We supply automation equipment to machine builders, who add it to their production lines. They ask for a mobile cobot: a driverless battery vehicle that finds its way by laser scanner, without marks or wires in the floor, and carries a six-axis collaborative arm with a gripper. It fetches trays of parts, parks at a machine, and loads and unloads it.

Machines stand on both sides of narrow aisles, so the vehicle must set off in any direction without turning first. It works among people, on dry indoor floors at 5 to 40 °C. It parks within about 10 mm, yet must place parts in fixtures to 0.5 mm. One person must be able to push a stopped vehicle clear without tools, even with a flat battery. Our customers put their own trays on the deck and their own tools on the arm.

| Target or limit | Value |
|---|---|
| Volume | 120 a year |
| Vehicle footprint, over everything | 1400 x 950 mm at most |
| Height of load deck | 550 mm at most |
| Mass with battery | 250 kg at most |
| Load on deck | 100 kg |
| Flat deck area | 600 x 700 mm at least |
| Arm payload, besides the gripper | 6 kg |
| Reach, shoulder axis to last joint's axis | 800 mm at least |
| Width of gripped parts | up to 80 mm |
| Speed, loaded | 1.2 m/s at least |
| Ramps | 3 % |
| Floor | one wheel 10 mm out of the others' plane |
| Running time | 6 h |
| Battery voltage | 48 V |
| Tool interface | ISO 9409-1-50-4-M6 |
| Charging dock on site | two contacts, 110 mm apart, 88 mm above the floor |
| Safety | ISO 3691-4, ISO 10218 |

---

## What the loads come to

At the limits the vehicle weighs 250 + 100 + 6 = 356 kg. Rolling at 2 % takes 70 N, a 3 % ramp 105 N, and 0.5 m/s² of acceleration 178 N: 353 N in all.

The arm's worst case is a part held as far out as the wrist allows. With estimated link masses, the moment at the shoulder is (8.7 x 0.21 + 4.1 x 0.62 + 3.4 x 0.83 + 2.1 x 1.00 + 6 x 1.13) x 9.81 = 158 Nm. It acts sideways on a narrow vehicle, so the wheels' layout comes first.

## Going sideways, and standing still under the arm

| Choice | Option | Verdict |
|---|---|---|
| Drive | Two fixed driven wheels | Must turn before it can go sideways, and sweeps a 1.5 m circle in the aisle |
| | Four roller wheels | Any direction, but four drives, and small rollers on joints and swarf |
| | **Two steered drive wheels on one diagonal, two casters on the other** | Any direction with two drives |
| Floor contact | Four wheels on a rigid frame | One wheel lifts on a 10 mm error, perhaps a driven one |
| | Rear axle always free to rock | Body stands on a triangle: 175 kg x 9.81 x 0.116 m = 199 Nm against about 240 Nm from the stretched arm and 100 kg set 180 mm off the middle at the rear. It leans over on to the rocker's stop in mid-pick |
| | **Rear axle that rocks in travel and is locked at rest** | Keeps all wheels down, and gives the arm four supports |
| Arm's place | Middle | Reaches 292 mm past the front, and splits the deck |
| | **Front, 194 mm behind the face** | Reaches 698 mm past the front stop button; the deck behind stays whole |

The rear axle rocks 2.5° each way on a 20 mm shaft, until its cheeks meet the mid plate. That takes up 22 mm over the 515 mm between its wheels. A closed hydraulic cylinder 295 mm from the pivot locks it: 4 kN x 0.295 m = 1180 Nm. Its valve is shut without current and opens only in travel, with the arm folded.

At rest, with 100 kg at the deck's side edge and the arm stretched the same way, about 200 Nm of holding moment is left.

## A low drive module

The 160 mm tyre rises through the toothed turntable, which lies at 135 to 150 mm. Above it come a four-point ball ring and a 12 mm module plate, with its top at 182 mm. A turntable above the tyre would lift the module plate by at least 25 mm, and leave the axle's cheeks under 30 mm of height above it instead of 54 mm. The traction motor, 16:1 gearbox and wheel share one axis and hang on one 20 mm leg.

The steering gearmotor (30:1) turns the 110 teeth through a 22-tooth pinion. Each wheel swings 95° either way; switches mark the ends, and stop pins end the swing about 6° further on.

## What each axis needs and has

| Axis | Needs, Nm | Rated / peak, Nm |
|---|---|---|
| Traction, each | 353 N / 2 x 0.08 m = 14 | 18 / 45 |
| Steering, each | 0.7 x 1500 N x 0.0125 m = 13 | 60 / 120 |
| J1 | acceleration only | 120 / 200 |
| J2 | 158 | 178 / 240 |
| J3 | 74 | 120 / 200 |
| J4 | 24 | 28 / 54 |
| J5 | 21 | 28 / 54 |
| J6 | load nearly on the axis | 28 / 54 |

Two joint sizes cover the arm. Each has a frameless motor, a strain-wave reducer, a crossed-roller bearing and a spring-applied brake about a hollow shaft. Only J2 needs 160:1; the others have 100:1. The flexspline's screws carry torque by friction: 8 x 20 kN x 0.1 x 0.021 m = 336 Nm in the large size, and 65 Nm in the small one.

## Holding a part when the power goes

A lead screw, Tr 8 x 1.5, drives a nut with a rack on each side, and each rack turns a pair of cranks. The thread's 3.8° lead angle is below its friction angle, so the grip holds without power. At 1.3 Nm the screw pushes with an estimated 1870 N, or 11.2 Nm at each crank pair. That gives 178 N per finger when closed (11.2 / 0.063 m) and more when open. With rubber pads at 0.5, two fingers hold 178 N against the part's 59 N. On a trapped hand that is too much: ISO/TS 15066 allows 140 N, so the motor's driver must lower its torque, the more the wider the jaws stand, to keep each finger below that by measurement, as the screw's push is an estimate. The pads then still hold up to 140 N. A parallel link keeps the tips square.

A stop button cuts the gripper's power but not its grip, so a trapped hand would stay held. The screw needs a release that is worked by hand.

A wrist camera is to correct the parking error before each pick and each placing. What tyres and arm give under the moving load comes on top, and has to be worked out against the 0.5 mm.

## Frame, covers and arm at 120 a year

| Pieces | Material | Process and what it asks |
|---|---|---|
| Frame plates, posts, rails | Mild steel S235 | Laser cut or sawn, MIG welded; tabs and slots set the pivot lugs |
| Skirts, hood panels, waist walls | Steel DC01, 1.5 mm | Laser cut, bent, the waist walls' wide corner rolled; straight bend lines only |
| Rounded cover corners | ABS | Moulded, 480 of each a year; flanges lean so they leave the mould on the diagonal |
| Cheeks, module plates, legs, hubs, caster seats | Aluminium 6061-T6 | Laser cut or turned, then drilled or milled |
| Turntables, pinions | Steel C45 | Hobbed |
| Joint housings, elbow | Aluminium A356 | Sand cast on one core, seats milled |
| Arm tubes, flanges, motor sleeves | Aluminium 6061-T6 | Turned |
| Rotor shafts | 42CrMo4 | Turned, hardened under the seal, ground |
| Rack nut, crank wheels | 16MnCr5 | Teeth cut, case hardened |
| Lead screw | Phosphor bronze | Turned |
| Wheel guards, pockets, camera bracket | PA12 | Printed in nylon powder |

The arm stands on a 20 mm aluminium plate over two beams. Steel sleeves in the beams keep its eight M10 bolts from crushing the tube.

Bought: motors, reducers, bearings, brakes, slewing rings, casters, lock cylinder, battery, scanners, cameras and controllers.

## Cables through things that turn

Each traction cable rises through a grommet in its turntable; a counterbore below gives it room to bend. The arm's cable leaves the deck through a ring and plugs into the foot. Power and data cores then run from joint board to joint board through the hollow shafts. The radio's antennas sit behind the ABS hood corners, since steel panels would screen them; the paint there must not be metallic.

## Seeing and stopping

Two 270° safety scanners hang at opposite corners and look out through a 52 mm slot round the body. It starts 255 mm up, so they miss a person lying on the floor, for whom ISO 3691-4 takes a 200 mm cylinder. They must look out below 200 mm; how they clear the skirts, the steel corner guards and the drive modules there has to be worked out, and may cost some of the 115 mm spare in width. Safety edges run along all four sides. Five stop buttons drop two contactors in series. A "push" position on the key switch frees the wheel brakes from a buffer battery of its own.

## Assembly and service

Weld the frame in layers and ream the pivot lugs in line. Lift in the complete axles from below. Slide in the battery from the side, then fit electrics, scanners, arm plate, skirts and waist walls. Lower the bonded hood, close the lid and lay the mat. Build the arm joint by joint, then add the gripper and camera.

The controllers, drives and power units are reached through a 564 x 764 mm lid under the mat.

## Check against the brief

| Target | Verdict |
|---|---|
| Footprint | Met: 1240 x 835 mm, with the arm folded back over the vehicle |
| Deck height | Met: 475 mm |
| Mass | Piece-by-piece estimate 224 kg (the program's 200 kg is a sibling model's); to be weighed |
| Deck load | Met at rest. Missed in part in travel, see below |
| Deck area | Met: 719 x 827 mm, or 600 x 827 mm between the rails named below; one cable ring stands 0.5 mm proud |
| Arm payload | Met by rated torque at every joint; link masses to be weighed |
| Reach | Met: 429 + 379 + 106 = 914 mm |
| Gripped width | Met: 94.9 mm |
| Speed | Met: 3000 rpm / 16 on a 160 mm tyre = 1.57 m/s |
| Ramp | Met: 7 Nm a wheel at steady speed, of 18 |
| Any direction | Met: both drive wheels swing 95° either way, and run forward or back |
| Floor | Met in travel: the axle takes up 22 mm, where 10 are asked |
| Running time | 48 V x 40 Ah / 6 h = 320 W on average; to be tested |
| Voltage, flange, dock contacts | Met: 48 V; four M6 on a 50 mm circle; 110 mm apart and 88 mm up |
| Finding its way without marks, parking to 10 mm, placing to 0.5 mm, pushing by hand, temperature | To be tested, placing once its sum is done |
| Safety standards | Missed by the scanners' height, the grip's force and its lack of a hand release, see above; the rest to be tested |
| Volume | Processes suit 120 a year; not costed |

Trade-offs I accept, the first and third only with their changes:
- In travel the body stands on three points. With 100 kg set 180 mm off the centre line, level with the rear axle, and the front caster trailing inward, about 75 Nm of holding moment is left. Much further out, the body leans on the rocker's stop. Two low deck rails, 600 mm apart and one of them broken at the cable ring, must keep the middle of any tray at least 240 mm wide within those 180 mm. With a 240 mm square tray at the very rear only about 50 Nm are left; whether they outlast a hard stop sideways on a 3 % ramp has to be worked out, and may cost gentler braking and longer scanner fields.
- J2 has only a ninth of its rated torque in hand, and J4 a seventh.
- The front stop button stands 4.5 mm further out than the safety edge below it, and would meet a person first. It must be sunk in a cup, as the side ones are, and move beside the camera window, as the 61 mm of flat panel below that are too low for the cup's 68 mm rim.
- The upper arm meets the vehicle before J2's range ends; the controller must prevent it.
- Changing the battery means taking off a side skirt, and changing a scanner means lifting the hood, until the scanners move down.

The model that follows still lacks the rails, the lower scanners, the grip limit, the gripper's hand release and the front button's cup. All five hold up its release, as do the sums for braking and placing.

design.py (build123d, millimetres) builds the pieces and their assembly, and ends with product, the parts list, where each made piece names the folder of its shop programs. Part 1 of 4:

FILE: design.py
"""Mobile cobot: a vehicle on two steered drive wheels, with a six-axis arm, wrist camera and gripper."""

import math
from collections import namedtuple
from functools import cache
from types import SimpleNamespace as Sizes

from build123d import *


# ---------------------------------------------------------------- body and covers
WIDTH, LENGTH, HEIGHT = 800, 1200, 475
CORNER_R, SHEET, BEND_R = 60, 1.5, 1.5
CLEARANCE, SKIRT_TOP, SKIRT_CHAMFER = 25, 255, 15
HOOD_BOTTOM, HOOD_CHAMFER, BEVEL_W, BEVEL_H, RIM = 307, 12, 28, 37, 40
HOOD_CORNER, LAP, CORNER_WALL = 118, 15, 3  # corners are pieces of their own
LIGHT_Z, LIGHT_H, LIGHT_WRAP = 417, 14, 114
ANTENNA = Sizes(z=370, h=60, t=1, angle=16, lead=3)  # one inside each plastic hood corner that has no scanner
SIDE_STOP_Y, SIDE_STOP_Z, FRONT_STOP_Z, CUP_D, CUP_DEPTH = 436, 360, 342, 60, 22
VENT = Sizes(length=40, w=6, pitch=50, rows=(30, 44))  # in the hood's underside
PANEL_HOLE = 22.3  # IEC 60947-5-1 mounting hole
WINDOW = Sizes(at=(0, 396), w=134, h=31, depth=18)
WINDOW_TAPE = Sizes(t=0.5, w=4)  # an elastic bond, as pane and pocket grow unlike
DEPTH_CAMERA = Sizes(w=124, h=28, t=24, z=-WINDOW.depth - 3.3, screws=[(-47.5, 0), (47.5, 0)])
RECESS = Sizes(at=(-352, 210), w=124, h=44, depth=20, sockets=(-28, 12))
HATCH = Sizes(z=148, w=214, h=112, gap=0.5, ledge=14, frame=3)  # lies on magnets, and is pulled off with a suction cup
SKIRT_HOLE = Sizes(at=(-200, 133), d=5)
CHARGER = Sizes(z=88, w=200, h=62, t=12, contacts=55, screws=90, pad=(46, 36, 5))
STUD_WAY = Sizes(hole=24, boss=23.4, length=10, sleeve=8)  # a boss of the block insulates each contact's stud through the skirt
CABLE_LUG = Sizes(d=10, t=1, barrel=6, bore=4, crimp=9, reach=21)  # ring lug M5 for 6 mm2
EDGE = Sizes(z=37, h=22, depth=17.5, rail=3, front=636, side=1060, lead={636: 150, 1060: -215}, lead_hole=8)
WAIST_X, WAIST_Y, WAIST_CUT, WAIST_SCREW_Z = 325, 535, 56, 281
SHELF, LIP, SKIRT_LUG = 95, 30, Sizes(square=12, length=16)
SHELF_TAB = Sizes(w=30, screw=132, end=142)  # reaches in under the service lid
FRONT_SCREWS, SIDE_SCREWS = (-175, 175), (-115, 115)
DECK_T, DECK_INSET, DECK_SEAM = 5, 32, -268
SERVICE_LID = Sizes(at=(0, 150), w=564, length=764, r=15, gap=0.5, screws_x=(-255, 255), finger=(0, 450), finger_d=25)  # under the mat
ARM_Y = -406
BUTTONS = [(200, -470), (200, -408), (200, -346)]
RINGS, RING_HOLE, RING_D = [(-272, -400), (-288, 385)], 44, 66
SCANNER, SCANNER_SCREWS = (335, -535), [(25, 25), (25, -25), (-20, -25)]

# ---------------------------------------------------------------- frame
FLOOR_T, FLOOR_INSET, MID_T, BULKHEAD_T = 5, 8, 5, 4
FLOOR_Z = CLEARANCE + SHEET
FLOOR_TOP, MID_TOP = FLOOR_Z + FLOOR_T, SKIRT_TOP - SHEET
MID_Z, DECK_Z = MID_TOP - MID_T, HEIGHT - SHEET - DECK_T
TUBE, TUBE_WALL, TUBE_R, BEARER_H = 40, 2, 3, 20
RAIL_TOP = DECK_Z - BEARER_H
RAIL_Z, RAIL_X, END_Y = RAIL_TOP - TUBE, WAIST_X - TUBE / 2, WAIST_Y - TUBE / 2
BAY_Y, END_POSTS_X, ARM_POST_Y = 160, (230, -85), 455
ARM_BEAMS, BEARERS, DECK_SCREWS_X = (-END_Y, -295), (-215, 18, 250, END_Y), (-305, 305)
BEAM_SLEEVE = Sizes(d=16, wall=2.5)  # keeps the arm's bolts from crushing the beams
RIVET_NUTS = {4: (6, 10), 5: (7, 11)}  # flush: diameter and length
GUARD = Sizes(at=33.7, top=235)  # backs a moulded corner; along its diagonal
ARM_PLATE_W, ARM_BOLTS_X = 300, (-125, -45, 45, 125)
BATTERY = Sizes(size=(420, 250, 170), screws=(490, 170), foot=5)
HEAT_PLATE = Sizes(at=(0, -115), size=(440, 170, 4))
SCANNER_PLATE_T, BATTERY_WAY, FLOOR_WAY, WAY_D = 6, (60, 0), (255, -215), 32

# ---------------------------------------------------------------- axles
# Each axle carries a drive module and a caster. The front one, under the arm, is bolted fast; the rear one rocks, so all four wheels bear.
# It rocks only while the vehicle travels: at rest a cylinder locks it, and the arm works on a base of four wheels.
AXLE_Y, DRIVE_X, AXLE_OPENING = -365, -245, (732, 236)
CASTER = Sizes(x=270, d=100, w=32, h=128, trail=35, holes=(80, 60), seat=110)
CHEEK = Sizes(t=12, y=108, top=280, gap=12, bolts=260, module_screws=(-80, 0, 80), seat_screws=(-40, 40))
PIVOT = Sizes(z=207, d=20, bush=24, flange=32, flange_t=2, play=0.1, lug=70, keeper_z=232, keeper_t=4)
SHIM_PACK = Sizes(d=28, t=3)  # DIN 988; each is made up from 1 to 5 at assembly, to leave the play
LUG_TAB = Sizes(w=40, h=4, play=0.4)  # sets each pivot lug in a slot of the mid plate
LOCK = Sizes(x=295, low=175, high=385, barrel=28, bore=20, rod=10, stroke=40, piston=12, neck=20, length=90, valve=(26, 40), slot=22)
LOCK_EYE = Sizes(pin=10, ball=19, w=14, d=28, t=10.5, washer=2)  # ISO 12240-4, series K
AXLE_PAD = 30

# ---------------------------------------------------------------- drive module
DRIVE_AT, WHEEL_D, WHEEL_W, HUB_D = (DRIVE_X, AXLE_Y), 160, 50, 135
MODULE, RING_TEETH, PINION_TEETH, BACKLASH = 2, 110, 22, 0.15
PINION_X = MODULE * (RING_TEETH + PINION_TEETH) / 2
TABLE_Z, TABLE_T, SLEW_H, MODULE_T = 135, 15, 20, 12
MODULE_Z = TABLE_Z + TABLE_T + SLEW_H
SLEW = Sizes(bore=130, race=160, d=190, inner=143, outer=176)
LEG_X, LEG_T, LEG_W, LEG_SCREWS = 30, 20, 100, (-36, -12, 12, 36)
SERVO = Sizes(square=60, pilot=50, circle=70, shaft=14)  # 60 mm servo flange
GEARBOX = Sizes(circle=76, drum=100, flange=124, flange_x=5, hub_circle=113)
MODULE_TOP, LOCATOR, LEG_DOWELS = MODULE_Z + MODULE_T, 6, (-24, 24)
ROUND_PIN, PIN_WAY = Sizes(length=18, sunk=11.5), 7.5  # the first pin of each pair, and the depth of the holes that both enter
DIAMOND = Sizes(d=5.99, head=7, shank_d=4, shank=6, land=1, waist=4.4)  # the second, DIN 6321 C: it bears 0.09 of error in their distance
STEER_SWING, MOTOR_WAY_X, MOTOR_WAY_D, MOTOR_WINDOW = 95, 57, 14, (72, 66)
MOTOR_WAY_RELIEF = Sizes(d=20, web=4)  # room under the grommet for the traction cable's bend
# A screw's head on the turntable trips a limit switch at each end of the swing, and meets a stop pin 6 degrees further on.
FLAG, SWITCH_GAP, STEER_STOP = Sizes(r=101, angle=45, m=6), 0.7, Sizes(d=10, angle=107)
WHEEL_GUARD = Sizes(d=128, t=2, gap=3, screws=[(-46, -20), (-46, 20)])

# ---------------------------------------------------------------- arm
FOOT = Sizes(d=176, edge=15.5, top_d=112, h=108.5, bore=100, bolts=140, scoop=34, scoop_at=152, seat=18.5, dowels=130, socket_z=42.5, socket_x=70, socket_seat=30, gap=1)
SHOULDER_OFFSET, UPPER_ARM, FOREARM, ELBOW_OFFSET, WRIST_OFFSET = 146, 429, 379, 58, 106
POSE = Sizes(j1=-2, j2=3, j3=76, j4=1)
JOINT_RANGES = dict(J1=270, J2=170, J3=170, J4=170, J5=170, J6=270)  # each way; the controller keeps the arm clear of itself and of the vehicle
# Reducers: ratio, and rated and peak torque at the joint. Rated is 70 to 75 % of the motor's times the ratio;
# the high-torque size 32 set bears 178 Nm and peaks of 430, size 17 bears 31 and 70.
GEARING = {"Large": (100, 120, 200), "Shoulder": (160, 178, 240), "Small": (100, 28, 54)}
CAP_SLANT, BEZEL_SLANT, LID_T, LID_HOLE, DISC_T, BOARD_T, GAP = 27, 19, 3.9, 20, 1, 1.6, 1.5
CAP_WALL, DRAFT, GASKET_T, GASKET_GAP = 2, 0.6, 2, 1.4
WAVE_SPRING, STUD, NOTCH_R, CORE_PITCH, CORE_D, RAIL_CORE_D, BOARD_ROOM = 1, 6, 7, 2.8, 2.4, 1.4, 16
POST_ANGLE, LEAD_ANGLE, BRAKE_ANGLE = 20, 320, 0  # where the board's first post stands, and the leads of motor and brake come out
ENCODER = Sizes(gap=1.3, t=2, hub=2.2)  # magnet discs: from the board's face, thickness, hub
DISC_CLAMP = Sizes(h=5, wall=4, m=3, angle=90)  # hub and set screw of the joint's disc
TUBE_SEAL, TUBE_BUSH, TUBE_STOP = Sizes(t=3, hub=4), Sizes(wall=1, length=3, flange=0.8), 1.5
RETAINER = Sizes(t=2, nip=0.1, m=3, screws=3)  # clamps the outer ring of the rotor's front bearing, which stands proud by the nip
POWER_PLUG = Sizes(mouth=7, reach=16, pitch=5, z=2.6)  # XT30, from the middle of its socket to its mouth and to the plug's end
SLIP, PRESS, RACE_FIT, DOWEL_FIT, BOND = 0.04, 0.03, 0.012, 0.02, 0.06  # on diameter
# The flexspline's screws, grade 12.9, carry the torque by friction: at 0.1, eight M8 of 20 kN hold 335 Nm and six M5 of 9 kN hold 65.
# Joint sizes run along the axis from the output face
LARGE = Sizes(
    name="Large", r=59, wall=4, branch_z=61, collar_r=56, next_face=SHOULDER_OFFSET - 61, band_w=16, band_d=113, slant_z=95, bezel_z=108.5, blend=8,
    socket_r=56, socket_end=80, socket_d=100, socket_blend=16, cross_m=4, cross_length=10,
    bearing=(30, 106, 13), race=76, outer_circle=96, inner_circle=42, screws=12, inner_screws=8, outer_m=4, inner_m=8, outer_length=60, inner_length=30,
    web=6, fillet=1, web_d=88, cup_d=82, boss_d=54, boss_h=8, gear_end=55, wave_h=13,
    ball=(25, 37, 7), ball_rings=(28.84, 29.24), ball_lip=33.6, seal=(32, 4), front_z=61, stator_z=69, stator=(85, 52, 22), nest=3.5, sleeve_d=104, plate_circle=94, post_circle=78, lead_r=34, lead_d=2, lead_hole=6.5,
    retainer=Sizes(d=52, circle=44, length=16), clip=Sizes(groove=23.9, w=1.3, t=1.2, wall=2), preload=80,
    shaft_bore=18, tube_d=16, brake=(60, 12), brake_circle=52, board_d=100, post=18, disc_d=34.5, chip_r=13.5,
    spigot_d=98, spigot_h=19, skirt_d=82, rim_d=68, floor=8, seat_d=107, radial=10, radial_m=4, radial_z=8.5, radial_length=12, cord=1.5, dowel_r=44.5,
    size=32, motor="1.6 Nm 500 W", holds=1.5, grams=Sizes(bearing=720, gear=890, stator=480, rotor=160, brake=260))
SMALL = Sizes(
    name="Small", r=44, wall=3.5, branch_z=46, collar_r=41.5, next_face=WRIST_OFFSET - 46, band_w=12, band_d=85, slant_z=73, bezel_z=82.5, blend=4,
    socket_r=39, socket_end=60, socket_d=68, socket_blend=10, cross_m=3, cross_length=8,
    bearing=(16, 70, 12), race=41, outer_circle=57, inner_circle=24, screws=6, inner_screws=6, outer_m=3, inner_m=5, outer_length=40, inner_length=25,
    web=5, fillet=2, web_d=50, cup_d=43, boss_d=32, boss_h=7, gear_end=34, wave_h=7,
    ball=(17, 26, 5), ball_rings=(19.88, 20.28), ball_lip=23.5, seal=(23, 3), front_z=39, stator_z=47, stator=(50, 30, 14), nest=0, sleeve_d=66, plate_circle=58, post_circle=58, lead_r=20.5, lead_d=1.4, lead_hole=5,
    retainer=Sizes(d=43, circle=34, length=12), clip=Sizes(groove=16.2, w=1.1, t=1, wall=1.5), preload=40,
    shaft_bore=13, tube_d=12, brake=(46, 10), brake_circle=38, board_d=74, post=15, disc_d=30, chip_r=11.25,
    spigot_d=72, spigot_h=14, skirt_d=58, rim_d=48, floor=6, seat_d=79, radial=6, radial_m=3, radial_z=6.2, radial_length=10, cord=1, dowel_r=32,
    size=17, motor="0.4 Nm 180 W", holds=0.4, grams=Sizes(bearing=300, gear=190, stator=130, rotor=50, brake=110))
for joint in (LARGE, SMALL):
    joint.web_z = joint.bearing[2] + joint.web
    joint.sleeve_z, joint.wave_z = joint.gear_end + 2, joint.gear_end - 1 - joint.wave_h
    joint.nose_z, joint.retainer_z, joint.clip_z = joint.gear_end + 0.3, joint.front_z + joint.ball[2], joint.front_z - joint.clip.t
    joint.rotor_z = joint.stator_z + 1 + joint.nest
    joint.plate_z = joint.stator_z + joint.stator[2] + 2
    joint.rear_z = joint.plate_z - 1 - joint.nest  # the rear bearing nests under the winding's end
    joint.brake_z = joint.rear_z + joint.ball[2] + WAVE_SPRING + 1.5
    joint.board_z = joint.brake_z + joint.post
    joint.board_top = joint.board_z + BOARD_T
    joint.lid_z, joint.tube_end = joint.board_top + BOARD_ROOM, joint.board_top + ENCODER.gap + ENCODER.t + DISC_CLAMP.h
    joint.board_hole = joint.tube_d + 2 * TUBE_BUSH.wall + BOND
DIMPLE = Sizes(back=24, angle=250, length=30, depth=1.2, r=8)  # on the branch of the upper arm's housings
ELBOW = Sizes(r=57, centre=47, socket_r=44, socket_end=62, socket_d=74, wall=4, cross_m=3, cross_length=10)
SPIGOT, CROSS_SCREW = 18, 9  # the tubes' bonded ends
UPPER_TUBE = Sizes(length=UPPER_ARM - 2 * LARGE.socket_end, ends=(LARGE, LARGE), waist=92, waist_at=0.5, bores=(91, 85, 91))
FOREARM_TUBE = Sizes(length=FOREARM - ELBOW.socket_end - SMALL.socket_end, ends=(ELBOW, SMALL), waist=74, waist_at=0.65, bores=(67, 61, 61))
HEAD = Sizes(d=80, face=68, floor=54, button_z=36, button_angle=58, pod_screws=(24, 48), pod_way=36)
TOOL_FLANGE = Sizes(circle=50, recess=31.5, d=63, h8=0.02, h=6, dowel=6)  # ISO 9409-1-50-4-M6
POD = Sizes(back=54, front=110, w=58, top=8, bottom=120, round=24, wall=2.5, plate=5, neck=(14, 58), camera_z=70, screw_z=50, ear=(14, 1))
POD_SLEEVE = Sizes(bore=4.3, d=6, hole=6.2, length=POD.back - HEAD.d / 2, washer=0.8)  # takes each screw's preload off the nylon

# ---------------------------------------------------------------- gripper, from the tool flange outward
COUPLING_T, COUPLING_BORE = 10, 12
TOOL_SOCKET = Sizes(d=16, plug=10, face=-6, tip=-12, back=-18)  # in the floor of the flange's recess
TONGUE = Sizes(w=22, h=16, inner=12, outer=20, screws=((-6, 18), (6, 18)), counter=6)  # one for each shell
SHELL = Sizes(w=46, t=33, slim=18, step=50, bulge=33, nose=15, end=120, gap=10.3, screws=((17, 34), (17, 72)))
GRIP_MOTOR = Sizes(square=22, face=COUPLING_T + 52, shaft=5, flat=1.8, out=6.5)
THRUST = Sizes(bearing=(8, 16, 5), washer=1, z=GRIP_MOTOR.face + 7.5, top=GRIP_MOTOR.face + 15, lip=10, across=28, room=0.2)  # bearing F8-16M in its block
LEAD_SCREW = Sizes(d=8, pitch=1.5, hub=14, relief=(6, 2.5), end=99)  # Tr 8 x 1.5
RACK = Sizes(module=1, teeth=5, wheel=24, backlash=0.08, t=20.5)
CRANK_PIVOT, LINK_PIVOT, KNUCKLE, LINK, LINK_ANGLE = (19, 92), (7, 110), (29, 8), 63, 29
LINK_END = (LINK * math.sin(math.radians(LINK_ANGLE)), LINK * math.cos(math.radians(LINK_ANGLE)))
PIN, LINK_T, FINGER_W, DRIVE_PIN, STOP_PIN, PIVOT_BUSH, SPACER_PIN = 5, 5, 20, (7, 2), 4, Sizes(d=7, length=8), 22
PROUD_PINS = Sizes(knuckle=28, tip=26)  # their ends stand out of the cranks
JAW_X, JAW_Z, TIP_Z, PAD_T, STROKE = 25, 171, 207, 1.5, 95

# ---------------------------------------------------------------- standard parts
PITCH = {3: 0.5, 4: 0.7, 5: 0.8, 6: 1, 8: 1.25, 10: 1.5, 12: 1, 20: 1.5, 22: 1}
CLEAR = {3: 3.4, 4: 4.5, 5: 5.5, 6: 6.6, 8: 9, 10: 11}
CAP_HEAD, HEX_KEY = {3: 5.5, 4: 7, 5: 8.5, 6: 10, 8: 13, 10: 16}, {3: 2.5, 4: 3, 5: 4, 6: 5, 8: 6, 10: 8}
COUNTERBORE = {3: 6.5, 4: 8, 5: 10, 6: 11, 8: 14, 10: 18}
LOCK_WASHER = {4: (4.3, 7, 0.5), 5: (5.3, 9, 0.6), 6: (6.4, 10, 0.7), 8: (8.4, 13, 0.8)}  # ribbed and conical, form S: bore, diameter, and thickness when pressed flat
SUNK_HEAD = 2.24  # ISO 10642, in diameters
UP, DOWN = (0, 0, 1), (0, 0, -1)

# A hole runs through unless it is blind; "tap" is its thread's size, "pitch" that thread's pitch, and the depth of a tapped hole is the thread's.
Bore = namedtuple("Bore", "at along d depth blind tap sink counter ream pitch", defaults=(False, 0, 0, None, False, 0))


# ================================================================ features
def polar(r, angle):
    return r * math.cos(math.radians(angle)), r * math.sin(math.radians(angle))


def circle_of(d, count, start=0):
    return [polar(d / 2, start + 360 * k / count) for k in range(count)]


def corners_of(w, h):
    return [(sx * w / 2, sy * h / 2) for sx, sy in ((1, 1), (-1, 1), (-1, -1), (1, -1))]


def shifted(points, by):
    return [(x + by[0], y + by[1]) for x, y in points]


def opposed(points):
    """The points and their twins, half a turn round the middle of the vehicle."""
    return [*points, *((-x, -y) for x, y in points)]


def plain(points, z, along, d, depth, **more):
    return [Bore((x, y, z), along, d, depth, **more) for x, y in points]


def clear(points, z, along, m, depth, sunk=False, counter=0):
    return plain(points, z, along, CLEAR[m], depth, sink=SUNK_HEAD * m + 0.04 if sunk else 0, counter=(COUNTERBORE[m], counter) if counter else None)


def tapped(points, z, along, m, depth, blind=False, pitch=0):
    return plain(points, z, along, m, depth, tap=m, blind=blind, pitch=pitch or PITCH[m])


def pin_seats(points, z, along, depth, **more):
    """For a round pin and a diamond pin."""
    return [Bore((x, y, z), along, d - DOWEL_FIT, depth, ream=True, **more) for (x, y), d in zip(points, (LOCATOR, DIAMOND.shank_d))]


def moved(bores, place):
    return [b._replace(at=tuple((place * Pos(b.at)).position), along=tuple((place * Pos(b.along)).position - place.position)) for b in bores]


def radially(bores, angles):
    return [b for angle in angles for b in moved(bores, Rot(0, 0, angle))]


def outline(points, plane=Plane.XY):
    """A face through corner points; a third number rounds that corner."""
    with BuildSketch(plane, mode=Mode.PRIVATE) as sketch:
        with BuildLine():
            Polyline(*(p[:2] for p in points), close=True)
        make_face()
        for x, y, r in (p for p in points if len(p) > 2 and p[2]):
            fillet(sketch.vertices().sort_by_distance((x, y, 0))[0], r)
    return sketch.sketch


def section(points):
    """Half the section of a round piece, as (radius, z)."""
    return outline(points, Plane.XZ)


def ring_section(bore, d, z0, z1, edge=0):
    a, b = bore / 2, d / 2
    if not edge:
        return section([(a, z0), (b, z0), (b, z1), (a, z1)])
    inside = [(a + edge, z1), (a, z1 - edge), (a, z0 + edge), (a + edge, z0)] if bore else [(0, z1), (0, z0)]
    return section([(b - edge, z0), (b, z0 + edge), (b, z1 - edge), (b - edge, z1), *inside])


@cache
def drill_shape(d, depth, blind, tap, sink, counter):
    r, lead = d / 2, 1
    if counter:
        mouth = [(counter[0] / 2, -lead), (counter[0] / 2, counter[1]), (r, counter[1])]
    else:
        mouth = [(sink / 2, -lead), (sink / 2, 0), (r, sink / 2 - r)] if sink else [(r, -lead)]
    if not blind:
        end = [(r, depth + 0.01), (0, depth + 0.01)]
    else:
        core, more = ((d - PITCH[tap]) / 2, 3 * PITCH[tap]) if tap else (r, 0)
        end = [(r, depth), *([(core, depth), (core, depth + more)] if more else []), (0, depth + more + 0.6 * core)]
    return Solid.revolve(section([(0, -lead), *mouth, *end]).face(), 360, Axis.Z)


def drill(bores):
    add([drill_shape(*b[2:8]).moved(Plane(b.at, z_dir=b.along).location) for b in bores], mode=Mode.SUBTRACT)


def rod(d, z0, z1, plane=Plane.XY):
    return Solid.make_cylinder(d / 2, z1 - z0, plane.offset(z0))


def block(x0, x1, y0, y1, z0, z1):
    return Solid.make_box(x1 - x0, y1 - y0, z1 - z0, Plane((x0, y0, z0)))


def rounded(w, h, r, at=(0, 0), plane=Plane.XY):
    return outline([(x, y, r) for x, y in shifted(corners_of(w, h), at)], plane)


def bar(a, b, width):
    """A slot's outline between two points."""
    with BuildSketch(mode=Mode.PRIVATE) as sketch:
        with Locations(((a[0] + b[0]) / 2, (a[1] + b[1]) / 2)):
            SlotCenterToCenter(math.dist(a, b), width, rotation=math.degrees(math.atan2(b[1] - a[1], b[0] - a[0])))
    return sketch.sketch


def folded(path, t=SHEET, r=BEND_R, plane=Plane.XY):
    """The section of bent sheet whose outer face follows the path, turning left; a third number is that bend's inner radius."""
    def side(depth):
        points, edges = [Vector(p[:2]) for p in path], []
        ways = [(b - a).normalized() for a, b in zip(points, points[1:])]
        left = [Vector(-w.Y, w.X) for w in ways]
        last = points[0] + left[0] * depth
        for k, corner in enumerate(points[1:-1]):
            outer = (path[k + 1][2] if len(path[k + 1]) > 2 else r) + t
            centre = corner - ways[k] * outer * math.tan(math.radians(ways[k].get_angle(ways[k + 1])) / 2) + left[k] * outer
            a, m, b = (centre - n * (outer - depth) for n in (left[k], (left[k] + left[k + 1]).normalized(), left[k + 1]))
            edges += [Edge.make_line(last, a), Edge.make_three_point_arc(a, m, b)]
            last = b
        return [*edges, Edge.make_line(last, points[-1] + left[-1] * depth)]

    a, b = side(0), side(t)
    return plane * Face(Wire([*a, *b, Edge.make_line(a[0] @ 0, b[0] @ 0), Edge.make_line(a[-1] @ 1, b[-1] @ 1)]))


def gear_outline(module, teeth, backlash, turn=0):
    """Involute teeth of 20 degrees, the first on the x axis."""
    pitch, pressure = module * teeth / 2, math.radians(20)
    base, root, tip = pitch * math.cos(pressure), pitch - 1.25 * module, pitch + module
    involute = lambda r: math.tan(a := math.acos(min(base / r, 1))) - a
    half = lambda r: math.degrees((math.pi * module / 2 - backlash) / (2 * pitch) + involute(pitch) - involute(r))
    low, edges = max(base, root), []
    for k in range(teeth):
        mid = turn + 360 * k / teeth
        for way in (-1, 1):
            edges.append(Edge.make_three_point_arc(*(polar(r, mid + way * half(r)) for r in (low, (low + tip) / 2, tip))))
            if low > root:
                edges.append(Edge.make_line(polar(root, mid + way * half(low)), polar(low, mid + way * half(low))))
        edges.append(Edge.make_three_point_arc(*(polar(tip, mid + way * half(tip)) for way in (-1, 0, 1))))
        edges.append(Edge.make_three_point_arc(*(polar(root, mid + a) for a in (half(low), 180 / teeth, 360 / teeth - half(low)))))
    return Face(Wire(edges))


# ================================================================ frame
# Posts stand under the mid plate and, with one more on each side, on it: a place, and the way that it faces.
POSTS = [*(((x, -END_Y), -90) for x in END_POSTS_X), ((-RAIL_X, -BAY_Y), 180), ((-RAIL_X, BAY_Y), 180)]
UPPER_POSTS = [*POSTS, ((-RAIL_X, -ARM_POST_Y), 180)]
AXLE_BOLTS = corners_of(2 * CHEEK.bolts, 2 * CHEEK.y)
CORNER_CENTRE = (WIDTH / 2 - CORNER_R, LENGTH / 2 - CORNER_R)
CORNER_PLACES = [Pos(x, y) * Rot(0, 0, 90 * k) for k, (x, y) in enumerate(corners_of(*(2 * c for c in CORNER_CENTRE)))]
DECK_SCREWS, LID_SCREWS = ([(x, y) for y in BEARERS for x in row] for row in (DECK_SCREWS_X, SERVICE_LID.screws_x))
ARM_BOLTS = [(x, y) for y in ARM_BEAMS for x in ARM_BOLTS_X]
FOOT_BOLTS, FOOT_DOWELS = circle_of(FOOT.bolts, 4, 45), circle_of(FOOT.dowels, 2, 90)
# Bought units on the mid plate, all but the speaker under the service lid: centres, size, grams, what it is.
UNITS = {
    "Arm controller": ([(-100, 125)], (240, 170, 100), 3200, "arm controller 48 V 15 A, 30 A peak, with 24 V logic, two-channel safety logic, control rail 48 V 1 A and brake chopper"),
    "Vision computer": ([(135, 120)], (170, 150, 55), 1300, "fanless vision computer 24 V 35 W"),
    "Navigation controller": ([(-180, 322)], (170, 100, 40), 700, "SLAM navigation controller with inertial sensor 24 V 12 W"),
    "Safety controller": ([(212, 301)], (110, 60, 70), 400, "two-channel safety controller with speed monitor 24 V 5 W"),
    "Converter": ([(-3, 312)], (130, 80, 38), 550, "DC converter 48 V to 24 V 240 W"),
    "Contactor": ([(-108, 401), (-20, 401)], (60, 45, 62), 430, "safety contactor 48 V 150 A with mirror contact and precharge, coil 24 V"),
    "Fuse block": ([(-95, 460)], (90, 50, 35), 260, "fuse block 58 V with fuses 80 A, 30 A, 20 A, 10 A and 2 A and a negative bar"),
    "Charge relay": ([(-238, 445)], (50, 40, 45), 120, "charging relay 58 V 40 A, coil 24 V"),
    "Distribution block": ([(-215, 398)], (100, 40, 40), 280, "fused distribution block 48 V 150 A"),
    "Radio": ([(12, 452)], (70, 50, 26), 160, "Wi-Fi client 24 V 4 W with two RP-SMA sockets for external antennas"),
    "Speaker": ([(130, -400)], (50, 60, 35), 180, "voice speaker 24 V 3 W"),
    "Brake release": ([(132, 429)], (110, 52, 80), 700, "brake release unit 24 V 2 A with change-over relays and protected buffer battery 1.5 Ah"),
}
SERVO_DRIVE, SERVO_DRIVES_X, EAR = (76, 140, 35), (-162, -54, 54, 162), 12
FAN = Sizes(at=(235, 425), square=60, t=25, holes=50)  # blows out downward; the air comes in by the hood's vents


def ear_points(at, size):
    return shifted([(way * (size[0] + EAR) / 2, way * (size[1] / 2 - EAR)) for way in (1, -1)], at)


def floor_bores():
    return tapped(corners_of(*BATTERY.screws), FLOOR_T, DOWN, 5, FLOOR_T)


def make_floor_plate():
    with BuildPart() as plate:
        with BuildSketch():
            RectangleRounded(WIDTH - 2 * FLOOR_INSET, LENGTH - 2 * FLOOR_INSET, CORNER_R - FLOOR_INSET)
            with Locations(*opposed([(0, AXLE_Y)])):
                RectangleRounded(*AXLE_OPENING, 10, mode=Mode.SUBTRACT)
            with GridLocations(190, 1, 2, 1):
                RectangleRounded(150, 190, 20, mode=Mode.SUBTRACT)
        extrude(amount=FLOOR_T)
        drill(floor_bores())
    return plate.part


def unit_screws():
    drives = [p for x in SERVO_DRIVES_X for p in ear_points((x, HEAT_PLATE.at[1]), SERVO_DRIVE)]
    return drives, [p for places, size, *_ in UNITS.values() for at in places for p in ear_points(at, size)], shifted(circle_of(FAN.holes * math.sqrt(2), 2, 45), FAN.at)


def mid_bores():
    tabs = opposed([(x, SHELF_TAB.screw - LENGTH / 2) for x in FRONT_SCREWS] + [(WIDTH / 2 - SHELF_TAB.screw, y) for y in SIDE_SCREWS])
    return tapped(tabs + sum(unit_screws(), []), MID_T, DOWN, 4, MID_T)


WAYS = [BATTERY_WAY, *opposed([FLOOR_WAY, DRIVE_AT])]
LOCK_Y = CHEEK.y - CHEEK.t / 2 - LOCK_EYE.washer - LOCK_EYE.w / 2  # from the rear axle's middle to the cylinder, inside its front cheek


def make_mid_plate():
    with BuildPart() as plate:
        with BuildSketch():
            RectangleRounded(2 * WAIST_X + 16, 2 * WAIST_Y + 16, 10)
            with Locations(*opposed(shifted([(PINION_X, 0)], DRIVE_AT))):
                RectangleRounded(*MOTOR_WINDOW, 4, mode=Mode.SUBTRACT)
            with Locations(*shifted(AXLE_BOLTS, (0, AXLE_Y))):
                Circle(CLEAR[6] / 2, mode=Mode.SUBTRACT)
            with Locations(*corners_of(*BATTERY.screws)):
                Circle(10, mode=Mode.SUBTRACT)
            with Locations(FAN.at):
                Circle(28, mode=Mode.SUBTRACT)
            with Locations(*WAYS):
                Circle(WAY_D / 2, mode=Mode.SUBTRACT)
            for name in ("Arm controller", "Vision computer"):
                (at,), size, *_ = UNITS[name]
                add(rounded(size[0] - 30, size[1] - 30, 10, at), mode=Mode.SUBTRACT)
            add(rounded(380, 110, 10, HEAT_PLATE.at), mode=Mode.SUBTRACT)
            with Locations((0, -AXLE_Y)), GridLocations(1, 2 * LUG_Y + CHEEK.t, 1, 2):
                Rectangle(LUG_TAB.w + LUG_TAB.play, CHEEK.t + LUG_TAB.play, mode=Mode.SUBTRACT)
            add(bar((-LOCK.x, -AXLE_Y - LOCK_Y), (-WIDTH / 2, -AXLE_Y - LOCK_Y), LOCK.slot), mode=Mode.SUBTRACT)
        extrude(amount=MID_T)
        drill(mid_bores())
    return plate.part


def make_bulkhead():
    with BuildPart() as plate:
        with BuildSketch():
            Rectangle(2 * RAIL_X - TUBE, MID_Z - FLOOR_TOP)
            with GridLocations(180, 1, 3, 1):
                RectangleRounded(130, 130, 30, mode=Mode.SUBTRACT)
        extrude(amount=BULKHEAD_T)
    return plate.part


def tube(h, length, wall, bores):
    """Steel tube along z, TUBE wide in x."""
    with BuildPart() as piece:
        with BuildSketch():
            RectangleRounded(TUBE, h, TUBE_R)
            RectangleRounded(TUBE - 2 * wall, h - 2 * wall, max(TUBE_R - wall, 0.01), mode=Mode.SUBTRACT)
        extrude(amount=length)
        if bores:
            drill(bores)
    return piece.part


POST = (TUBE, MID_Z - FLOOR_TOP, TUBE_WALL, [])
UPPER_POST = (TUBE, RAIL_Z - MID_TOP, TUBE_WALL, [Bore((TUBE / 2, 0, WAIST_SCREW_Z - MID_TOP), (-1, 0, 0), RIVET_NUTS[4][0], TUBE_WALL)])
CORNER_GUARD = (TUBE, GUARD.top - FLOOR_TOP, TUBE_WALL, [])
RAIL = (TUBE, 2 * WAIST_Y, TUBE_WALL, [])
BEAM = (TUBE, 2 * RAIL_X - TUBE, TUBE_WALL, [Bore((0, TUBE / 2, RAIL_X - TUBE / 2 + x), (0, -1, 0), BEAM_SLEEVE.d + 0.1, TUBE) for x in ARM_BOLTS_X])
BEARER = (BEARER_H, 2 * WAIST_X, TUBE_WALL, [Bore((0, BEARER_H / 2, WAIST_X + x), (0, -1, 0), RIVET_NUTS[5][0], TUBE_WALL) for x in DECK_SCREWS_X + SERVICE_LID.screws_x])


def make_post():
    return tube(*POST)


def make_upper_post():
    return tube(*UPPER_POST)


def make_corner_guard():
    return tube(*CORNER_GUARD)


def make_rail():
    return tube(*RAIL)


def make_beam():
    return tube(*BEAM)


def make_beam_sleeve():
    return ring(BEAM_SLEEVE.d - 2 * BEAM_SLEEVE.wall, BEAM_SLEEVE.d, 0, TUBE)


def make_deck_bearer():
    return tube(*BEARER)


def skirt_lug_bores():
    return tapped([(0, EDGE.z - FLOOR_TOP - SKIRT_LUG.square / 2)], 0, UP, 4, SKIRT_LUG.length)


def make_skirt_lug():
    return boxed([square(SKIRT_LUG.square, SKIRT_LUG.square, 0, 0, SKIRT_LUG.length)], skirt_lug_bores())


def make_axle_pad():
    with BuildPart() as pad:
        with BuildSketch():
            RectangleRounded(AXLE_PAD, AXLE_PAD, 3)
            Circle(CLEAR[8] / 2, mode=Mode.SUBTRACT)
        extrude(amount=CHEEK.gap)
    return pad.part


def lug_bores():
    return plain([(0, PIVOT.z)], CHEEK.t, DOWN, PIVOT.d + 0.05, CHEEK.t, ream=True) + tapped([(0, PIVOT.keeper_z)], CHEEK.t, DOWN, 6, CHEEK.t)


def make_pivot_lug():
    """Lies flat, with y as its height in the vehicle."""
    w, r, tab, top = PIVOT.lug / 2, PIVOT.d + 2, LUG_TAB.w / 2, MID_Z + LUG_TAB.h
    with BuildPart() as lug:
        extrude(outline([(-w, MID_Z), (-r + 2, PIVOT.z - r, 15), (r - 2, PIVOT.z - r, 15), (w, MID_Z), (tab, MID_Z), (tab, top), (-tab, top), (-tab, MID_Z)]), CHEEK.t, dir=UP)
        drill(lug_bores())
    return lug.part


def lock_bores(z):
    return plain([(LOCK.x, z)], CHEEK.t, DOWN, LOCK_EYE.pin + 0.05, CHEEK.t, ream=True)


def make_lock_lug():
    """Hangs under the left rail, over the rear axle's front cheek; lies flat like it."""
    r, flat = 16, TUBE / 2 - TUBE_R
    with BuildPart() as lug:
        extrude(outline([(RAIL_X - flat, RAIL_Z), (LOCK.x - r, LOCK.high, 10), (LOCK.x - r, LOCK.high - r, 10), (LOCK.x + r, LOCK.high - r, 10), (RAIL_X + flat, RAIL_Z)]), CHEEK.t, dir=UP)
        drill(lock_bores(LOCK.high))
    return lug.part


def make_scanner_plate():
    with BuildPart() as plate:
        extrude(outline([(-48, -40, 5), (40, -40, 24), (40, 40, 5), (-48, 40, 5)]), SCANNER_PLATE_T)
        drill(clear(SCANNER_SCREWS, SCANNER_PLATE_T, DOWN, 5, SCANNER_PLATE_T))
    return plate.part


def arm_plate_bores():
    t = BEARER_H
    return (clear(ARM_BOLTS, t, DOWN, 10, t, counter=10.5) + tapped(shifted(FOOT_BOLTS, (0, ARM_Y)), t, DOWN, 8, t)
            + pin_seats(shifted(FOOT_DOWELS, (0, ARM_Y)), t, DOWN, 12, blind=True))


def make_arm_plate():
    with BuildPart() as plate:
        extrude(rounded(ARM_PLATE_W, ARM_BEAMS[1] - ARM_BEAMS[0] + TUBE, 10, (0, sum(ARM_BEAMS) / 2)), BEARER_H)
        drill(arm_plate_bores())
    return plate.part


def make_heat_plate():
    w, h, t = HEAT_PLATE.size
    with BuildPart() as plate:
        extrude(rounded(w, h, 6, HEAT_PLATE.at), t)
        drill(clear(unit_screws()[0], t, DOWN, 4, t))
    return plate.part


# ================================================================ covers
# A panel runs along x with its outer face on y = 0 and its flanges toward +y.
SKIRT_PATH = [(SHELF_TAB.end, SKIRT_TOP), (SKIRT_CHAMFER, SKIRT_TOP), (0, SKIRT_TOP - SKIRT_CHAMFER), (0, CLEARANCE), (LIP, CLEARANCE)]
HOOD_PATH = [(RIM, HEIGHT), (BEVEL_W, HEIGHT), (0, HEIGHT - BEVEL_H), (0, HOOD_BOTTOM + HOOD_CHAMFER), (HOOD_CHAMFER, HOOD_BOTTOM), (LENGTH / 2 - WAIST_Y - 3, HOOD_BOTTOM)]
WAIST_PATH = [(-WAIST_X - SHEET, WAIST_Y - WAIST_CUT - 1), (-WAIST_X - SHEET, -WAIST_Y - SHEET, CORNER_R - SHEET), (WAIST_X - WAIST_CUT + SHEET, -WAIST_Y - SHEET), (WAIST_X + SHEET, WAIST_CUT - WAIST_Y - SHEET)]
WALL = Plane.XZ.offset(-SHEET)  # a panel's inner face; its normal points outward


def pierce(face):
    extrude(face, SHEET, dir=(0, -1, 0), mode=Mode.SUBTRACT)


def through_wall(points, d):
    return [Bore((x, 0, z), (0, 1, 0), d, SHEET) for x, z in points]


def edge_screws(length):
    return [(way * (length / 2 - 40) / 3, EDGE.z) for way in (-3, -1, 1, 3)]


def skirt_panel(half, posts, screws, edge, shelf, windows=(), bores=()):
    with BuildPart() as panel:
        extrude(folded(SKIRT_PATH, plane=Plane.YZ), half, both=True)
        ends = [-half, *(x + way * SHELF_TAB.w / 2 for x in screws for way in (-1, 1)), half]
        add([block(a, b, SHELF, SHELF_TAB.end, MID_TOP, SKIRT_TOP) for a, b in zip(ends[::2], ends[1::2])], mode=Mode.SUBTRACT)
        for x in posts:
            add(block(x - TUBE / 2 - 6, x + TUBE / 2 + 6, shelf, SHELF, MID_TOP, SKIRT_TOP), mode=Mode.SUBTRACT)
        if half < WIDTH / 2:
            add([block(x, x + SHELF - CORNER_R, CORNER_R, SHELF, MID_TOP, SKIRT_TOP) for x in (-half, half - SHELF + CORNER_R)], mode=Mode.SUBTRACT)
        for window in windows:
            pierce(window)
        drill(clear([(x, SHELF_TAB.screw) for x in screws], SKIRT_TOP, DOWN, 4, SHEET)
              + through_wall(edge_screws(edge), CLEAR[4]) + through_wall([(EDGE.lead[edge], EDGE.z)], EDGE.lead_hole) + list(bores))
    return panel.part


END_SKIRT = (CORNER_CENTRE[0], END_POSTS_X, FRONT_SCREWS, EDGE.front, LENGTH / 2 - WAIST_Y - 4)
SIDE_SKIRT = (CORNER_CENTRE[1], [-BAY_Y, BAY_Y, ARM_POST_Y], SIDE_SCREWS, EDGE.side, WIDTH / 2 - WAIST_X - 4)
CHARGER_SCREWS, CONTACTS = ([(way * x, CHARGER.z) for way in (-1, 1)] for x in (CHARGER.screws, CHARGER.contacts))


def make_front_skirt():
    return skirt_panel(*END_SKIRT, [rounded(HATCH.w + 2 * HATCH.gap, HATCH.h + 2 * HATCH.gap, 2.5, (0, HATCH.z), WALL)], through_wall([SKIRT_HOLE.at], SKIRT_HOLE.d))


def make_rear_skirt():
    return skirt_panel(*END_SKIRT, bores=through_wall(CHARGER_SCREWS, CLEAR[4]) + through_wall(CONTACTS, STUD_WAY.hole))


def make_recess_skirt():
    return skirt_panel(*SIDE_SKIRT, [rounded(RECESS.w, RECESS.h, 2, RECESS.at, WALL)])


def make_side_skirt():
    return skirt_panel(*SIDE_SKIRT)


def hood_panel(half, path, bores=(), windows=()):
    with BuildPart() as panel:
        extrude(folded(path, plane=Plane.YZ), half - HOOD_CORNER, both=True)
        with BuildSketch(Plane.XY.offset(HOOD_BOTTOM)):
            with Locations(*((0, y) for y in VENT.rows)), GridLocations(VENT.pitch, 1, int(2 * (half - HOOD_CORNER - LAP) // VENT.pitch), 1):
                SlotOverall(VENT.length, VENT.w)
        extrude(amount=SHEET, mode=Mode.SUBTRACT)
        for window in windows:
            pierce(window)
        if bores:
            drill(bores)
    return panel.part


SIDE_HOOD_PATH = [*HOOD_PATH[:-1], (WIDTH / 2 - WAIST_X - 3, HOOD_BOTTOM)]


def make_front_hood():
    return hood_panel(WIDTH / 2, HOOD_PATH, through_wall([(0, FRONT_STOP_Z)], PANEL_HOLE), [rounded(WINDOW.w, WINDOW.h, 1, WINDOW.at, WALL)])


def make_rear_hood():
    return hood_panel(WIDTH / 2, HOOD_PATH)


def make_side_hood():
    return hood_panel(LENGTH / 2, SIDE_HOOD_PATH, through_wall([(way * SIDE_STOP_Y, SIDE_STOP_Z) for way in (-1, 1)], CUP_D + 0.5))


CORNER_PLANE = Plane((CORNER_R, 0, 0), x_dir=(-1, 0, 0), z_dir=(0, 1, 0))  # a panel's section at the start of the corner's arc


def round_corner(face, straight, mode=Mode.ADD):
    """Carries a section round the corner, and straight on at both ends."""
    parts = [Solid.revolve(face, 90, Axis.Z)]
    if straight:
        parts += [Solid.extrude(face, (0, -straight, 0)), Solid.extrude(face.rotate(Axis.Z, 90), (-straight, 0, 0))]
    add(parts, mode=mode)


def strip(depth0, depth1, z, h):
    return outline([(depth0, z - h / 2), (depth1, z - h / 2), (depth1, z + h / 2), (depth0, z + h / 2)], CORNER_PLANE).face()


# The corners leave their moulds along the diagonal, so their flanges lean, and their ends are bevelled above the laps.
LOWER_CORNER = Sizes(straight=0, lap=(EDGE.z + 10, SKIRT_TOP - 25),
                     outer=[(0, CLEARANCE), (0, SKIRT_TOP - SKIRT_CHAMFER, 3), (SKIRT_CHAMFER, SKIRT_TOP - 0.4, 3), (CORNER_R - 0.5, SKIRT_TOP + 0.4)],
                     inner=[(CORNER_R - 0.5, SKIRT_TOP - 2.6), (SKIRT_CHAMFER + 1.2, SKIRT_TOP - 3.4, 1.5), (CORNER_WALL, SKIRT_TOP - SKIRT_CHAMFER - 1.2, 1.5), (CORNER_WALL, CLEARANCE + 0.2)])
UPPER_CORNER = Sizes(straight=HOOD_CORNER - CORNER_R, lap=(HOOD_BOTTOM + 17, HEIGHT - BEVEL_H - 5),
                     outer=[(HOOD_CHAMFER + 6, HOOD_BOTTOM), (HOOD_CHAMFER, HOOD_BOTTOM + 0.2, 3), (0, HOOD_BOTTOM + HOOD_CHAMFER, 3), (0, HEIGHT - BEVEL_H, 3), (BEVEL_W, HEIGHT - 0.1, 3), (RIM, HEIGHT + 0.2)],
                     inner=[(RIM, HEIGHT - SHEET + 0.2), (BEVEL_W + 2.6, HEIGHT - SHEET, 1), (CORNER_WALL, HEIGHT - BEVEL_H - 1, 1.5), (CORNER_WALL, HOOD_BOTTOM + HOOD_CHAMFER + 1.2, 1.5),
                            (HOOD_CHAMFER + 1.2, HOOD_BOTTOM + 3.2, 1.5), (HOOD_CHAMFER + 6, HOOD_BOTTOM + 3)])


def between_bevels(c):
    half = (CORNER_R - SHEET + c.straight) / math.sqrt(2)
    return Rot(0, 0, 45) * block(-300, 300, -half, half, 0, 2 * HEIGHT)


def light_slot():
    low, high = LIGHT_Z - LIGHT_H / 2, LIGHT_Z + LIGHT_H / 2
    return outline([(-1, low - 0.2), (CORNER_WALL, low), (CORNER_WALL, high), (-1, high + 0.2)], CORNER_PLANE).face()


def moulded_corner(c, slot=None):
    with BuildPart() as corner:
        round_corner(outline(c.outer + c.inner, CORNER_PLANE).face(), c.straight)
        add(between_bevels(c), mode=Mode.INTERSECT)
        round_corner(strip(SHEET, CORNER_WALL, sum(c.lap) / 2, c.lap[1] - c.lap[0]), c.straight + LAP)
        if slot:
            round_corner(slot, LIGHT_WRAP - CORNER_R, Mode.SUBTRACT)
    return corner.part


def make_skirt_corner():
    return moulded_corner(LOWER_CORNER)


def make_hood_corner():
    return moulded_corner(UPPER_CORNER, light_slot())


def make_corner_floor():
    edge, end, x, y = CORNER_R - HOOD_CHAMFER - 2, CORNER_R - HOOD_CORNER - LAP, WAIST_X + 3 - CORNER_CENTRE[0], WAIST_Y + 3 - CORNER_CENTRE[1]
    with BuildPart() as floor:
        extrude(outline([(x, end), (edge, end), (edge, edge, edge), (end, edge), (end, y), (x, y, 1)]), SHEET, dir=UP)
    return floor.part


def make_light_lens():
    with BuildPart() as lens:
        round_corner(strip(0, CORNER_WALL, LIGHT_Z, LIGHT_H - 0.3), LIGHT_WRAP - CORNER_R - 0.15)
    return lens.part


def make_light_strip():
    with BuildPart() as leds:
        round_corner(strip(CORNER_WALL, CORNER_WALL + 2.5, LIGHT_Z, 10), LIGHT_WRAP - CORNER_R - 4)
    return leds.part


def make_antenna():
    """A flexible strip, stuck into the corner's arc on its diagonal."""
    with BuildPart() as antenna:
        revolve(strip(CORNER_WALL, CORNER_WALL + ANTENNA.t, ANTENNA.z, ANTENNA.h).rotate(Axis.Z, 45 - ANTENNA.angle / 2), Axis.Z, ANTENNA.angle)
    return antenna.part


def waist_bores():
    return [Bore((*shifted([polar(TUBE / 2 + SHEET, way)], at)[0], WAIST_SCREW_Z), (*polar(-1, way), 0), CLEAR[4], SHEET) for at, way in UPPER_POSTS]


def make_waist_wall():
    with BuildPart() as wall:
        extrude(folded(WAIST_PATH, plane=Plane.XY.offset(SKIRT_TOP)), HOOD_BOTTOM + SHEET - SKIRT_TOP, dir=UP)
        drill(waist_bores())
    return wall.part


def deck_bores(points):
    return clear(points, DECK_T, DOWN, 5, DECK_T, sunk=True)

def deck_openings(t, ring_hole=RING_HOLE):
    """The foot stands on the arm plate, so the hood lifts 100 round it."""
    return plain([(0, ARM_Y)], t, DOWN, FOOT.d + 2 * FOOT.gap, t) + plain(BUTTONS, t, DOWN, PANEL_HOLE, t) + plain(RINGS, t, DOWN, ring_hole, t)


def make_deck_plate():
    with BuildPart() as plate:
        extrude(rounded(WIDTH - 2 * DECK_INSET, LENGTH - 2 * DECK_INSET, CORNER_R - DECK_INSET), DECK_T)
        extrude(lid_outline(SERVICE_LID.gap), DECK_T, mode=Mode.SUBTRACT)
        drill(deck_openings(DECK_T) + deck_bores(DECK_SCREWS))
    return plate.part


def lid_outline(gap=0):
    """It keeps clear of the rear deck ring."""
    x, y = SERVICE_LID.w / 2 + gap, SERVICE_LID.length / 2 + gap
    (a, b), reach = shifted([RINGS[1]], (-SERVICE_LID.at[0], -SERVICE_LID.at[1]))[0], RING_D / 2 + 5 - gap
    bay = [(-x, b + reach, 8 + gap), (a + reach, b + reach, 15 - gap), (a + reach, b - reach, 15 - gap), (-x, b - reach, 8 + gap)]
    first, second, third, fourth = ((*p, SERVICE_LID.r + gap) for p in corners_of(2 * x, 2 * y))
    return outline([first, second, *bay, third, fourth], Plane(SERVICE_LID.at))


def make_service_lid():
    with BuildPart() as lid:
        extrude(lid_outline(), DECK_T)
        drill(plain([SERVICE_LID.finger], DECK_T, DOWN, SERVICE_LID.finger_d, DECK_T) + deck_bores(LID_SCREWS))
    return lid.part


def deck_cover(end, ring_hole):
    x, y, r = WIDTH / 2 - RIM - 0.4, end * (LENGTH / 2 - RIM - 0.4), CORNER_R - RIM
    seam = DECK_SEAM + end * 0.3
    with BuildPart() as cover:
        extrude(outline([(-x, seam), (x, seam), (x, y, r), (-x, y, r)]), SHEET, dir=UP)
        drill([b for b in deck_openings(SHEET, ring_hole) if (b.at[1] - seam) * end > 0])
    return cover.part


def make_arm_panel():
    return deck_cover(-1, RING_HOLE)


def make_deck_mat():
    return deck_cover(1, RING_D + 0.6)


def make_deck_ring():
    r, rim = RING_HOLE / 2 - 0.1, RING_D / 2
    with BuildPart() as ring:
        revolve(section([(18, -6), (r - 0.5, -6), (r, -5.5), (r, 0), (rim, 0), (rim, 1), (rim - 1, 2), (19.5, 2), (18, 0.5)]), Axis.Z)
    return ring.part


# Fittings of a panel lie about z, which points outward from the panel's outer face.
def make_stop_cup():
    r = CUP_D / 2
    with BuildPart() as cup:
        revolve(section([(PANEL_HOLE / 2, -CUP_DEPTH - 3), (r - 2, -CUP_DEPTH - 3), (r, -2), (r, 0), (r + 4, 0), (r + 3.5, 1.5), (r - 2, 1.5), (r - 4, -CUP_DEPTH), (PANEL_HOLE / 2, -CUP_DEPTH)]), Axis.Z)
    return cup.part


def pocket(size, openings):
    with BuildPart() as box:
        extrude(rounded(size.w + 5, size.h + 5, 4, plane=Plane.XY.offset(-SHEET)), size.depth + 3 - SHEET, dir=DOWN)
        extrude(rounded(size.w + 24, size.h + 10, 4, plane=Plane.XY.offset(-SHEET)), 2, dir=DOWN)
        extrude(rounded(size.w, size.h, 2), size.depth, dir=DOWN, mode=Mode.SUBTRACT)
        add(openings, mode=Mode.SUBTRACT)
    return box.part


def make_camera_pocket():
    c, low = DEPTH_CAMERA, -WINDOW.h / 2 - 2.5
    back = c.z - c.t
    with BuildPart() as cradle:
        add(pocket(WINDOW, [block(-50, 50, -10, 10, -WINDOW.depth - 3, 0)]))
        for x, _ in c.screws:
            add([block(x - 7, x + 7, low, -c.h / 2 - 0.3, back - 3, -WINDOW.depth - 3), block(x - 7, x + 7, low, 7, back - 3, back)])
        drill(clear(c.screws, back - 3, UP, 4, 3))
    return cradle.part


def make_socket_pocket():
    return pocket(RECESS, [rod(PANEL_HOLE, -RECESS.depth - 3, 0, Plane((x, 0, 0))) for x in RECESS.sockets])


def pane_outline(inset=0):
    return rounded(WINDOW.w - 0.6 - 2 * inset, WINDOW.h - 0.6 - 2 * inset, 2)


def make_window():
    with BuildPart() as pane:
        extrude(pane_outline(), 2)
    return pane.part


def make_window_tape():
    with BuildPart() as tape:
        extrude(pane_outline(), WINDOW_TAPE.t)
        extrude(pane_outline(WINDOW_TAPE.w), WINDOW_TAPE.t, mode=Mode.SUBTRACT)
    return tape.part


def make_hatch():
    with BuildPart() as hatch:
        extrude(rounded(HATCH.w, HATCH.h, 2), SHEET)
    return hatch.part


HATCH_MAGNETS = corners_of(HATCH.w - HATCH.ledge, HATCH.h - HATCH.ledge)


def make_hatch_frame():
    with BuildPart() as frame:
        extrude(rounded(HATCH.w + 2 * HATCH.ledge, HATCH.h + 2 * HATCH.ledge, 5), HATCH.frame)
        extrude(rounded(HATCH.w - 2 * HATCH.ledge, HATCH.h - 2 * HATCH.ledge, 8), HATCH.frame, mode=Mode.SUBTRACT)
        drill(plain(HATCH_MAGNETS, HATCH.frame, DOWN, 6.2, HATCH.frame))
    return frame.part


def make_charging_block():
    w, h, t = CHARGER.pad
    pads = [(x, 0) for x, _ in CONTACTS]
    with BuildPart() as holder:
        extrude(rounded(CHARGER.w, CHARGER.h, 12), CHARGER.t)
        chamfer(holder.edges().group_by(Axis.Z)[-1], 2)
        for at in pads:
            extrude(rounded(w + 0.6, h + 0.6, 6, at, Plane.XY.offset(CHARGER.t)), t - 1, dir=DOWN, mode=Mode.SUBTRACT)
        extrude(rounded(30, 26, 4, plane=Plane.XY.offset(CHARGER.t)), 4, dir=DOWN, mode=Mode.SUBTRACT)
        with BuildSketch(), Locations(*pads):
            Circle(STUD_WAY.boss / 2)
        extrude(amount=-STUD_WAY.length)
        drill(plain(pads, -STUD_WAY.length, UP, STUD_WAY.sleeve + 0.4, STUD_WAY.length + CHARGER.t) + plain([(x, 0) for x, _ in CHARGER_SCREWS], 0, UP, 3, 9, blind=True))
    return holder.part


def contact_bores():
    return tapped([(0, 0)], CHARGER.pad[2], DOWN, 5, CHARGER.pad[2])


def make_charging_contact():
    with BuildPart() as contact:
        extrude(rounded(*CHARGER.pad[:2], 6), CHARGER.pad[2])
        drill(contact_bores())
    return contact.part


# ================================================================ drive module
# Its pieces stand on z = 0 about the steering axis, the pinion about its own; those of the wheel lie about its axle.
def flag_points(swing):
    return [polar(FLAG.r, FLAG.angle + way * swing) for way in (1, -1)]


INNER_DOWELS, OUTER_DOWELS = circle_of(SLEW.inner, 2, 90), circle_of(SLEW.outer, 2, 135)
MODULE_SCREWS = [(x, way * CHEEK.y) for x in CHEEK.module_screws for way in (1, -1)]
AXLE_W = 2 * CHEEK.y + CHEEK.t


def module_bores():
    t = MODULE_T
    return (clear(circle_of(SLEW.inner, 8, 22.5), t, DOWN, 6, t) + clear(shifted(circle_of(SERVO.circle, 4, 45), (PINION_X, 0)), t, DOWN, 5, t) + clear(MODULE_SCREWS, t, DOWN, 6, t)
            + tapped(flag_points(STEER_SWING), t, DOWN, 8, t, pitch=1) + plain(flag_points(STEER_STOP.angle), t, DOWN, STEER_STOP.d - DOWEL_FIT, t, ream=True)
            + pin_seats(INNER_DOWELS, t, DOWN, t))


def make_module_plate():
    x, y = FLAG.r + 2, AXLE_W / 2
    with BuildPart() as plate:
        extrude(outline([(-x, -y, 6), (x, -y, 6), (x, -60, 20), (PINION_X + 38, -38, 10), (PINION_X + 38, 38, 10), (x, 60, 20), (x, y, 6), (-x, y, 6)]), MODULE_T)
        add([rod(SLEW.bore - 4, 0, MODULE_T), rod(SERVO.pilot + SLIP, 0, MODULE_T, Plane((PINION_X, 0, 0)))], mode=Mode.SUBTRACT)
        drill(module_bores())
    return plate.part


TYRE_WINDOW = (WHEEL_W + 6, 122, 6)


def turntable_bores():
    t, leg = TABLE_T, lambda row: [(LEG_X + LEG_T / 2, y) for y in row]
    return (clear(leg(LEG_SCREWS), t, DOWN, 8, t, counter=8.5) + clear(circle_of(SLEW.outer, 8, 22.5), t, DOWN, 6, t) + pin_seats(leg(LEG_DOWELS), t, DOWN, t) + pin_seats(OUTER_DOWELS, t, DOWN, t)
            + tapped(WHEEL_GUARD.screws, t, DOWN, 4, t) + tapped(flag_points(0)[:1], t, DOWN, FLAG.m, t))


def motor_way_bores():
    return plain([(MOTOR_WAY_X, 0)], 0, UP, MOTOR_WAY_D, TABLE_T, counter=(MOTOR_WAY_RELIEF.d, TABLE_T - MOTOR_WAY_RELIEF.web))


def make_turntable():
    with BuildPart() as table:
        extrude(gear_outline(MODULE, RING_TEETH, BACKLASH), TABLE_T, dir=UP)
        extrude(rounded(*TYRE_WINDOW), TABLE_T, mode=Mode.SUBTRACT)
        drill(turntable_bores() + motor_way_bores())
    return table.part


def make_wheel_guard():
    """Shuts the slewing ring's bore over the tyre."""
    g, axle = WHEEL_GUARD, Plane((0, 0, WHEEL_D / 2 - TABLE_Z - TABLE_T), z_dir=(1, 0, 0))
    d, half = WHEEL_D + 2 * g.gap, TYRE_WINDOW[0] / 2
    with BuildPart() as guard:
        add(rod(d + 2 * g.t, -half - g.t, half + g.t, axle))
        split(bisect_by=Plane.XY, keep=Keep.TOP)
        add(rod(g.d, 0, g.t))
        add([rod(d, -half, half, axle), block(MOTOR_WAY_X - MOTOR_WAY_D / 2, g.d, -MOTOR_WAY_D / 2, MOTOR_WAY_D / 2, 0, g.t)], mode=Mode.SUBTRACT)
        drill(clear(g.screws, g.t, DOWN, 4, g.t))
    return guard.part


PINION_W, KEY = TABLE_T + 2, (5, 2.3)  # DIN 6885 key for a 14 shaft
KEYWAY_W = KEY[0] + 0.06  # a sliding fit on the key; the end screw clamps the pinion against the shaft's shoulder


def make_pinion():
    with BuildPart() as pinion:
        extrude(gear_outline(MODULE, PINION_TEETH, BACKLASH, 180 / PINION_TEETH), PINION_W, dir=UP)
        add([rod(SERVO.shaft + 0.02, 0, PINION_W), block(0, SERVO.shaft / 2 + KEY[1], -KEYWAY_W / 2, KEYWAY_W / 2, 0, PINION_W)], mode=Mode.SUBTRACT)
    return pinion.part


LEG_RISE = TABLE_Z - WHEEL_D / 2


def leg_bores():
    top = [Bore((y, LEG_RISE, LEG_T / 2), (0, -1, 0), 8, 16, True, 8) for y in LEG_SCREWS]
    dowels = [Bore((y, LEG_RISE, LEG_T / 2), (0, -1, 0), LOCATOR + DOWEL_FIT, PIN_WAY, True, ream=True) for y in LEG_DOWELS]
    return clear(circle_of(GEARBOX.circle, 4), LEG_T, DOWN, 6, LEG_T) + tapped(circle_of(SERVO.circle, 4, 45), LEG_T, DOWN, 5, 12, True) + top + dowels


def make_wheel_leg():
    with BuildPart() as leg:
        with BuildSketch():
            Circle(LEG_W / 2)
            Rectangle(LEG_W, LEG_RISE, align=(Align.CENTER, Align.MIN))
            Circle((SERVO.pilot + SLIP) / 2, mode=Mode.SUBTRACT)
        extrude(amount=LEG_T)
        drill(leg_bores())
    return leg.part


def hub_bores():
    return clear(circle_of(GEARBOX.hub_circle, 8), -WHEEL_W / 2, UP, 5, WHEEL_W / 2 + GEARBOX.flange_x, counter=6)


def make_wheel_hub():
    a, b, r, z = (GEARBOX.drum + SLIP) / 2, GEARBOX.flange / 2 + 1, HUB_D / 2, WHEEL_W / 2
    with BuildPart() as hub:
        revolve(section([(a, -z), (r - 1, -z), (r, 1 - z), (r, z - 1), (r - 1, z), (b, z), (b, GEARBOX.flange_x), (a + 0.5, GEARBOX.flange_x), (a, GEARBOX.flange_x - 0.5)]), Axis.Z)
        drill(hub_bores())
    return hub.part
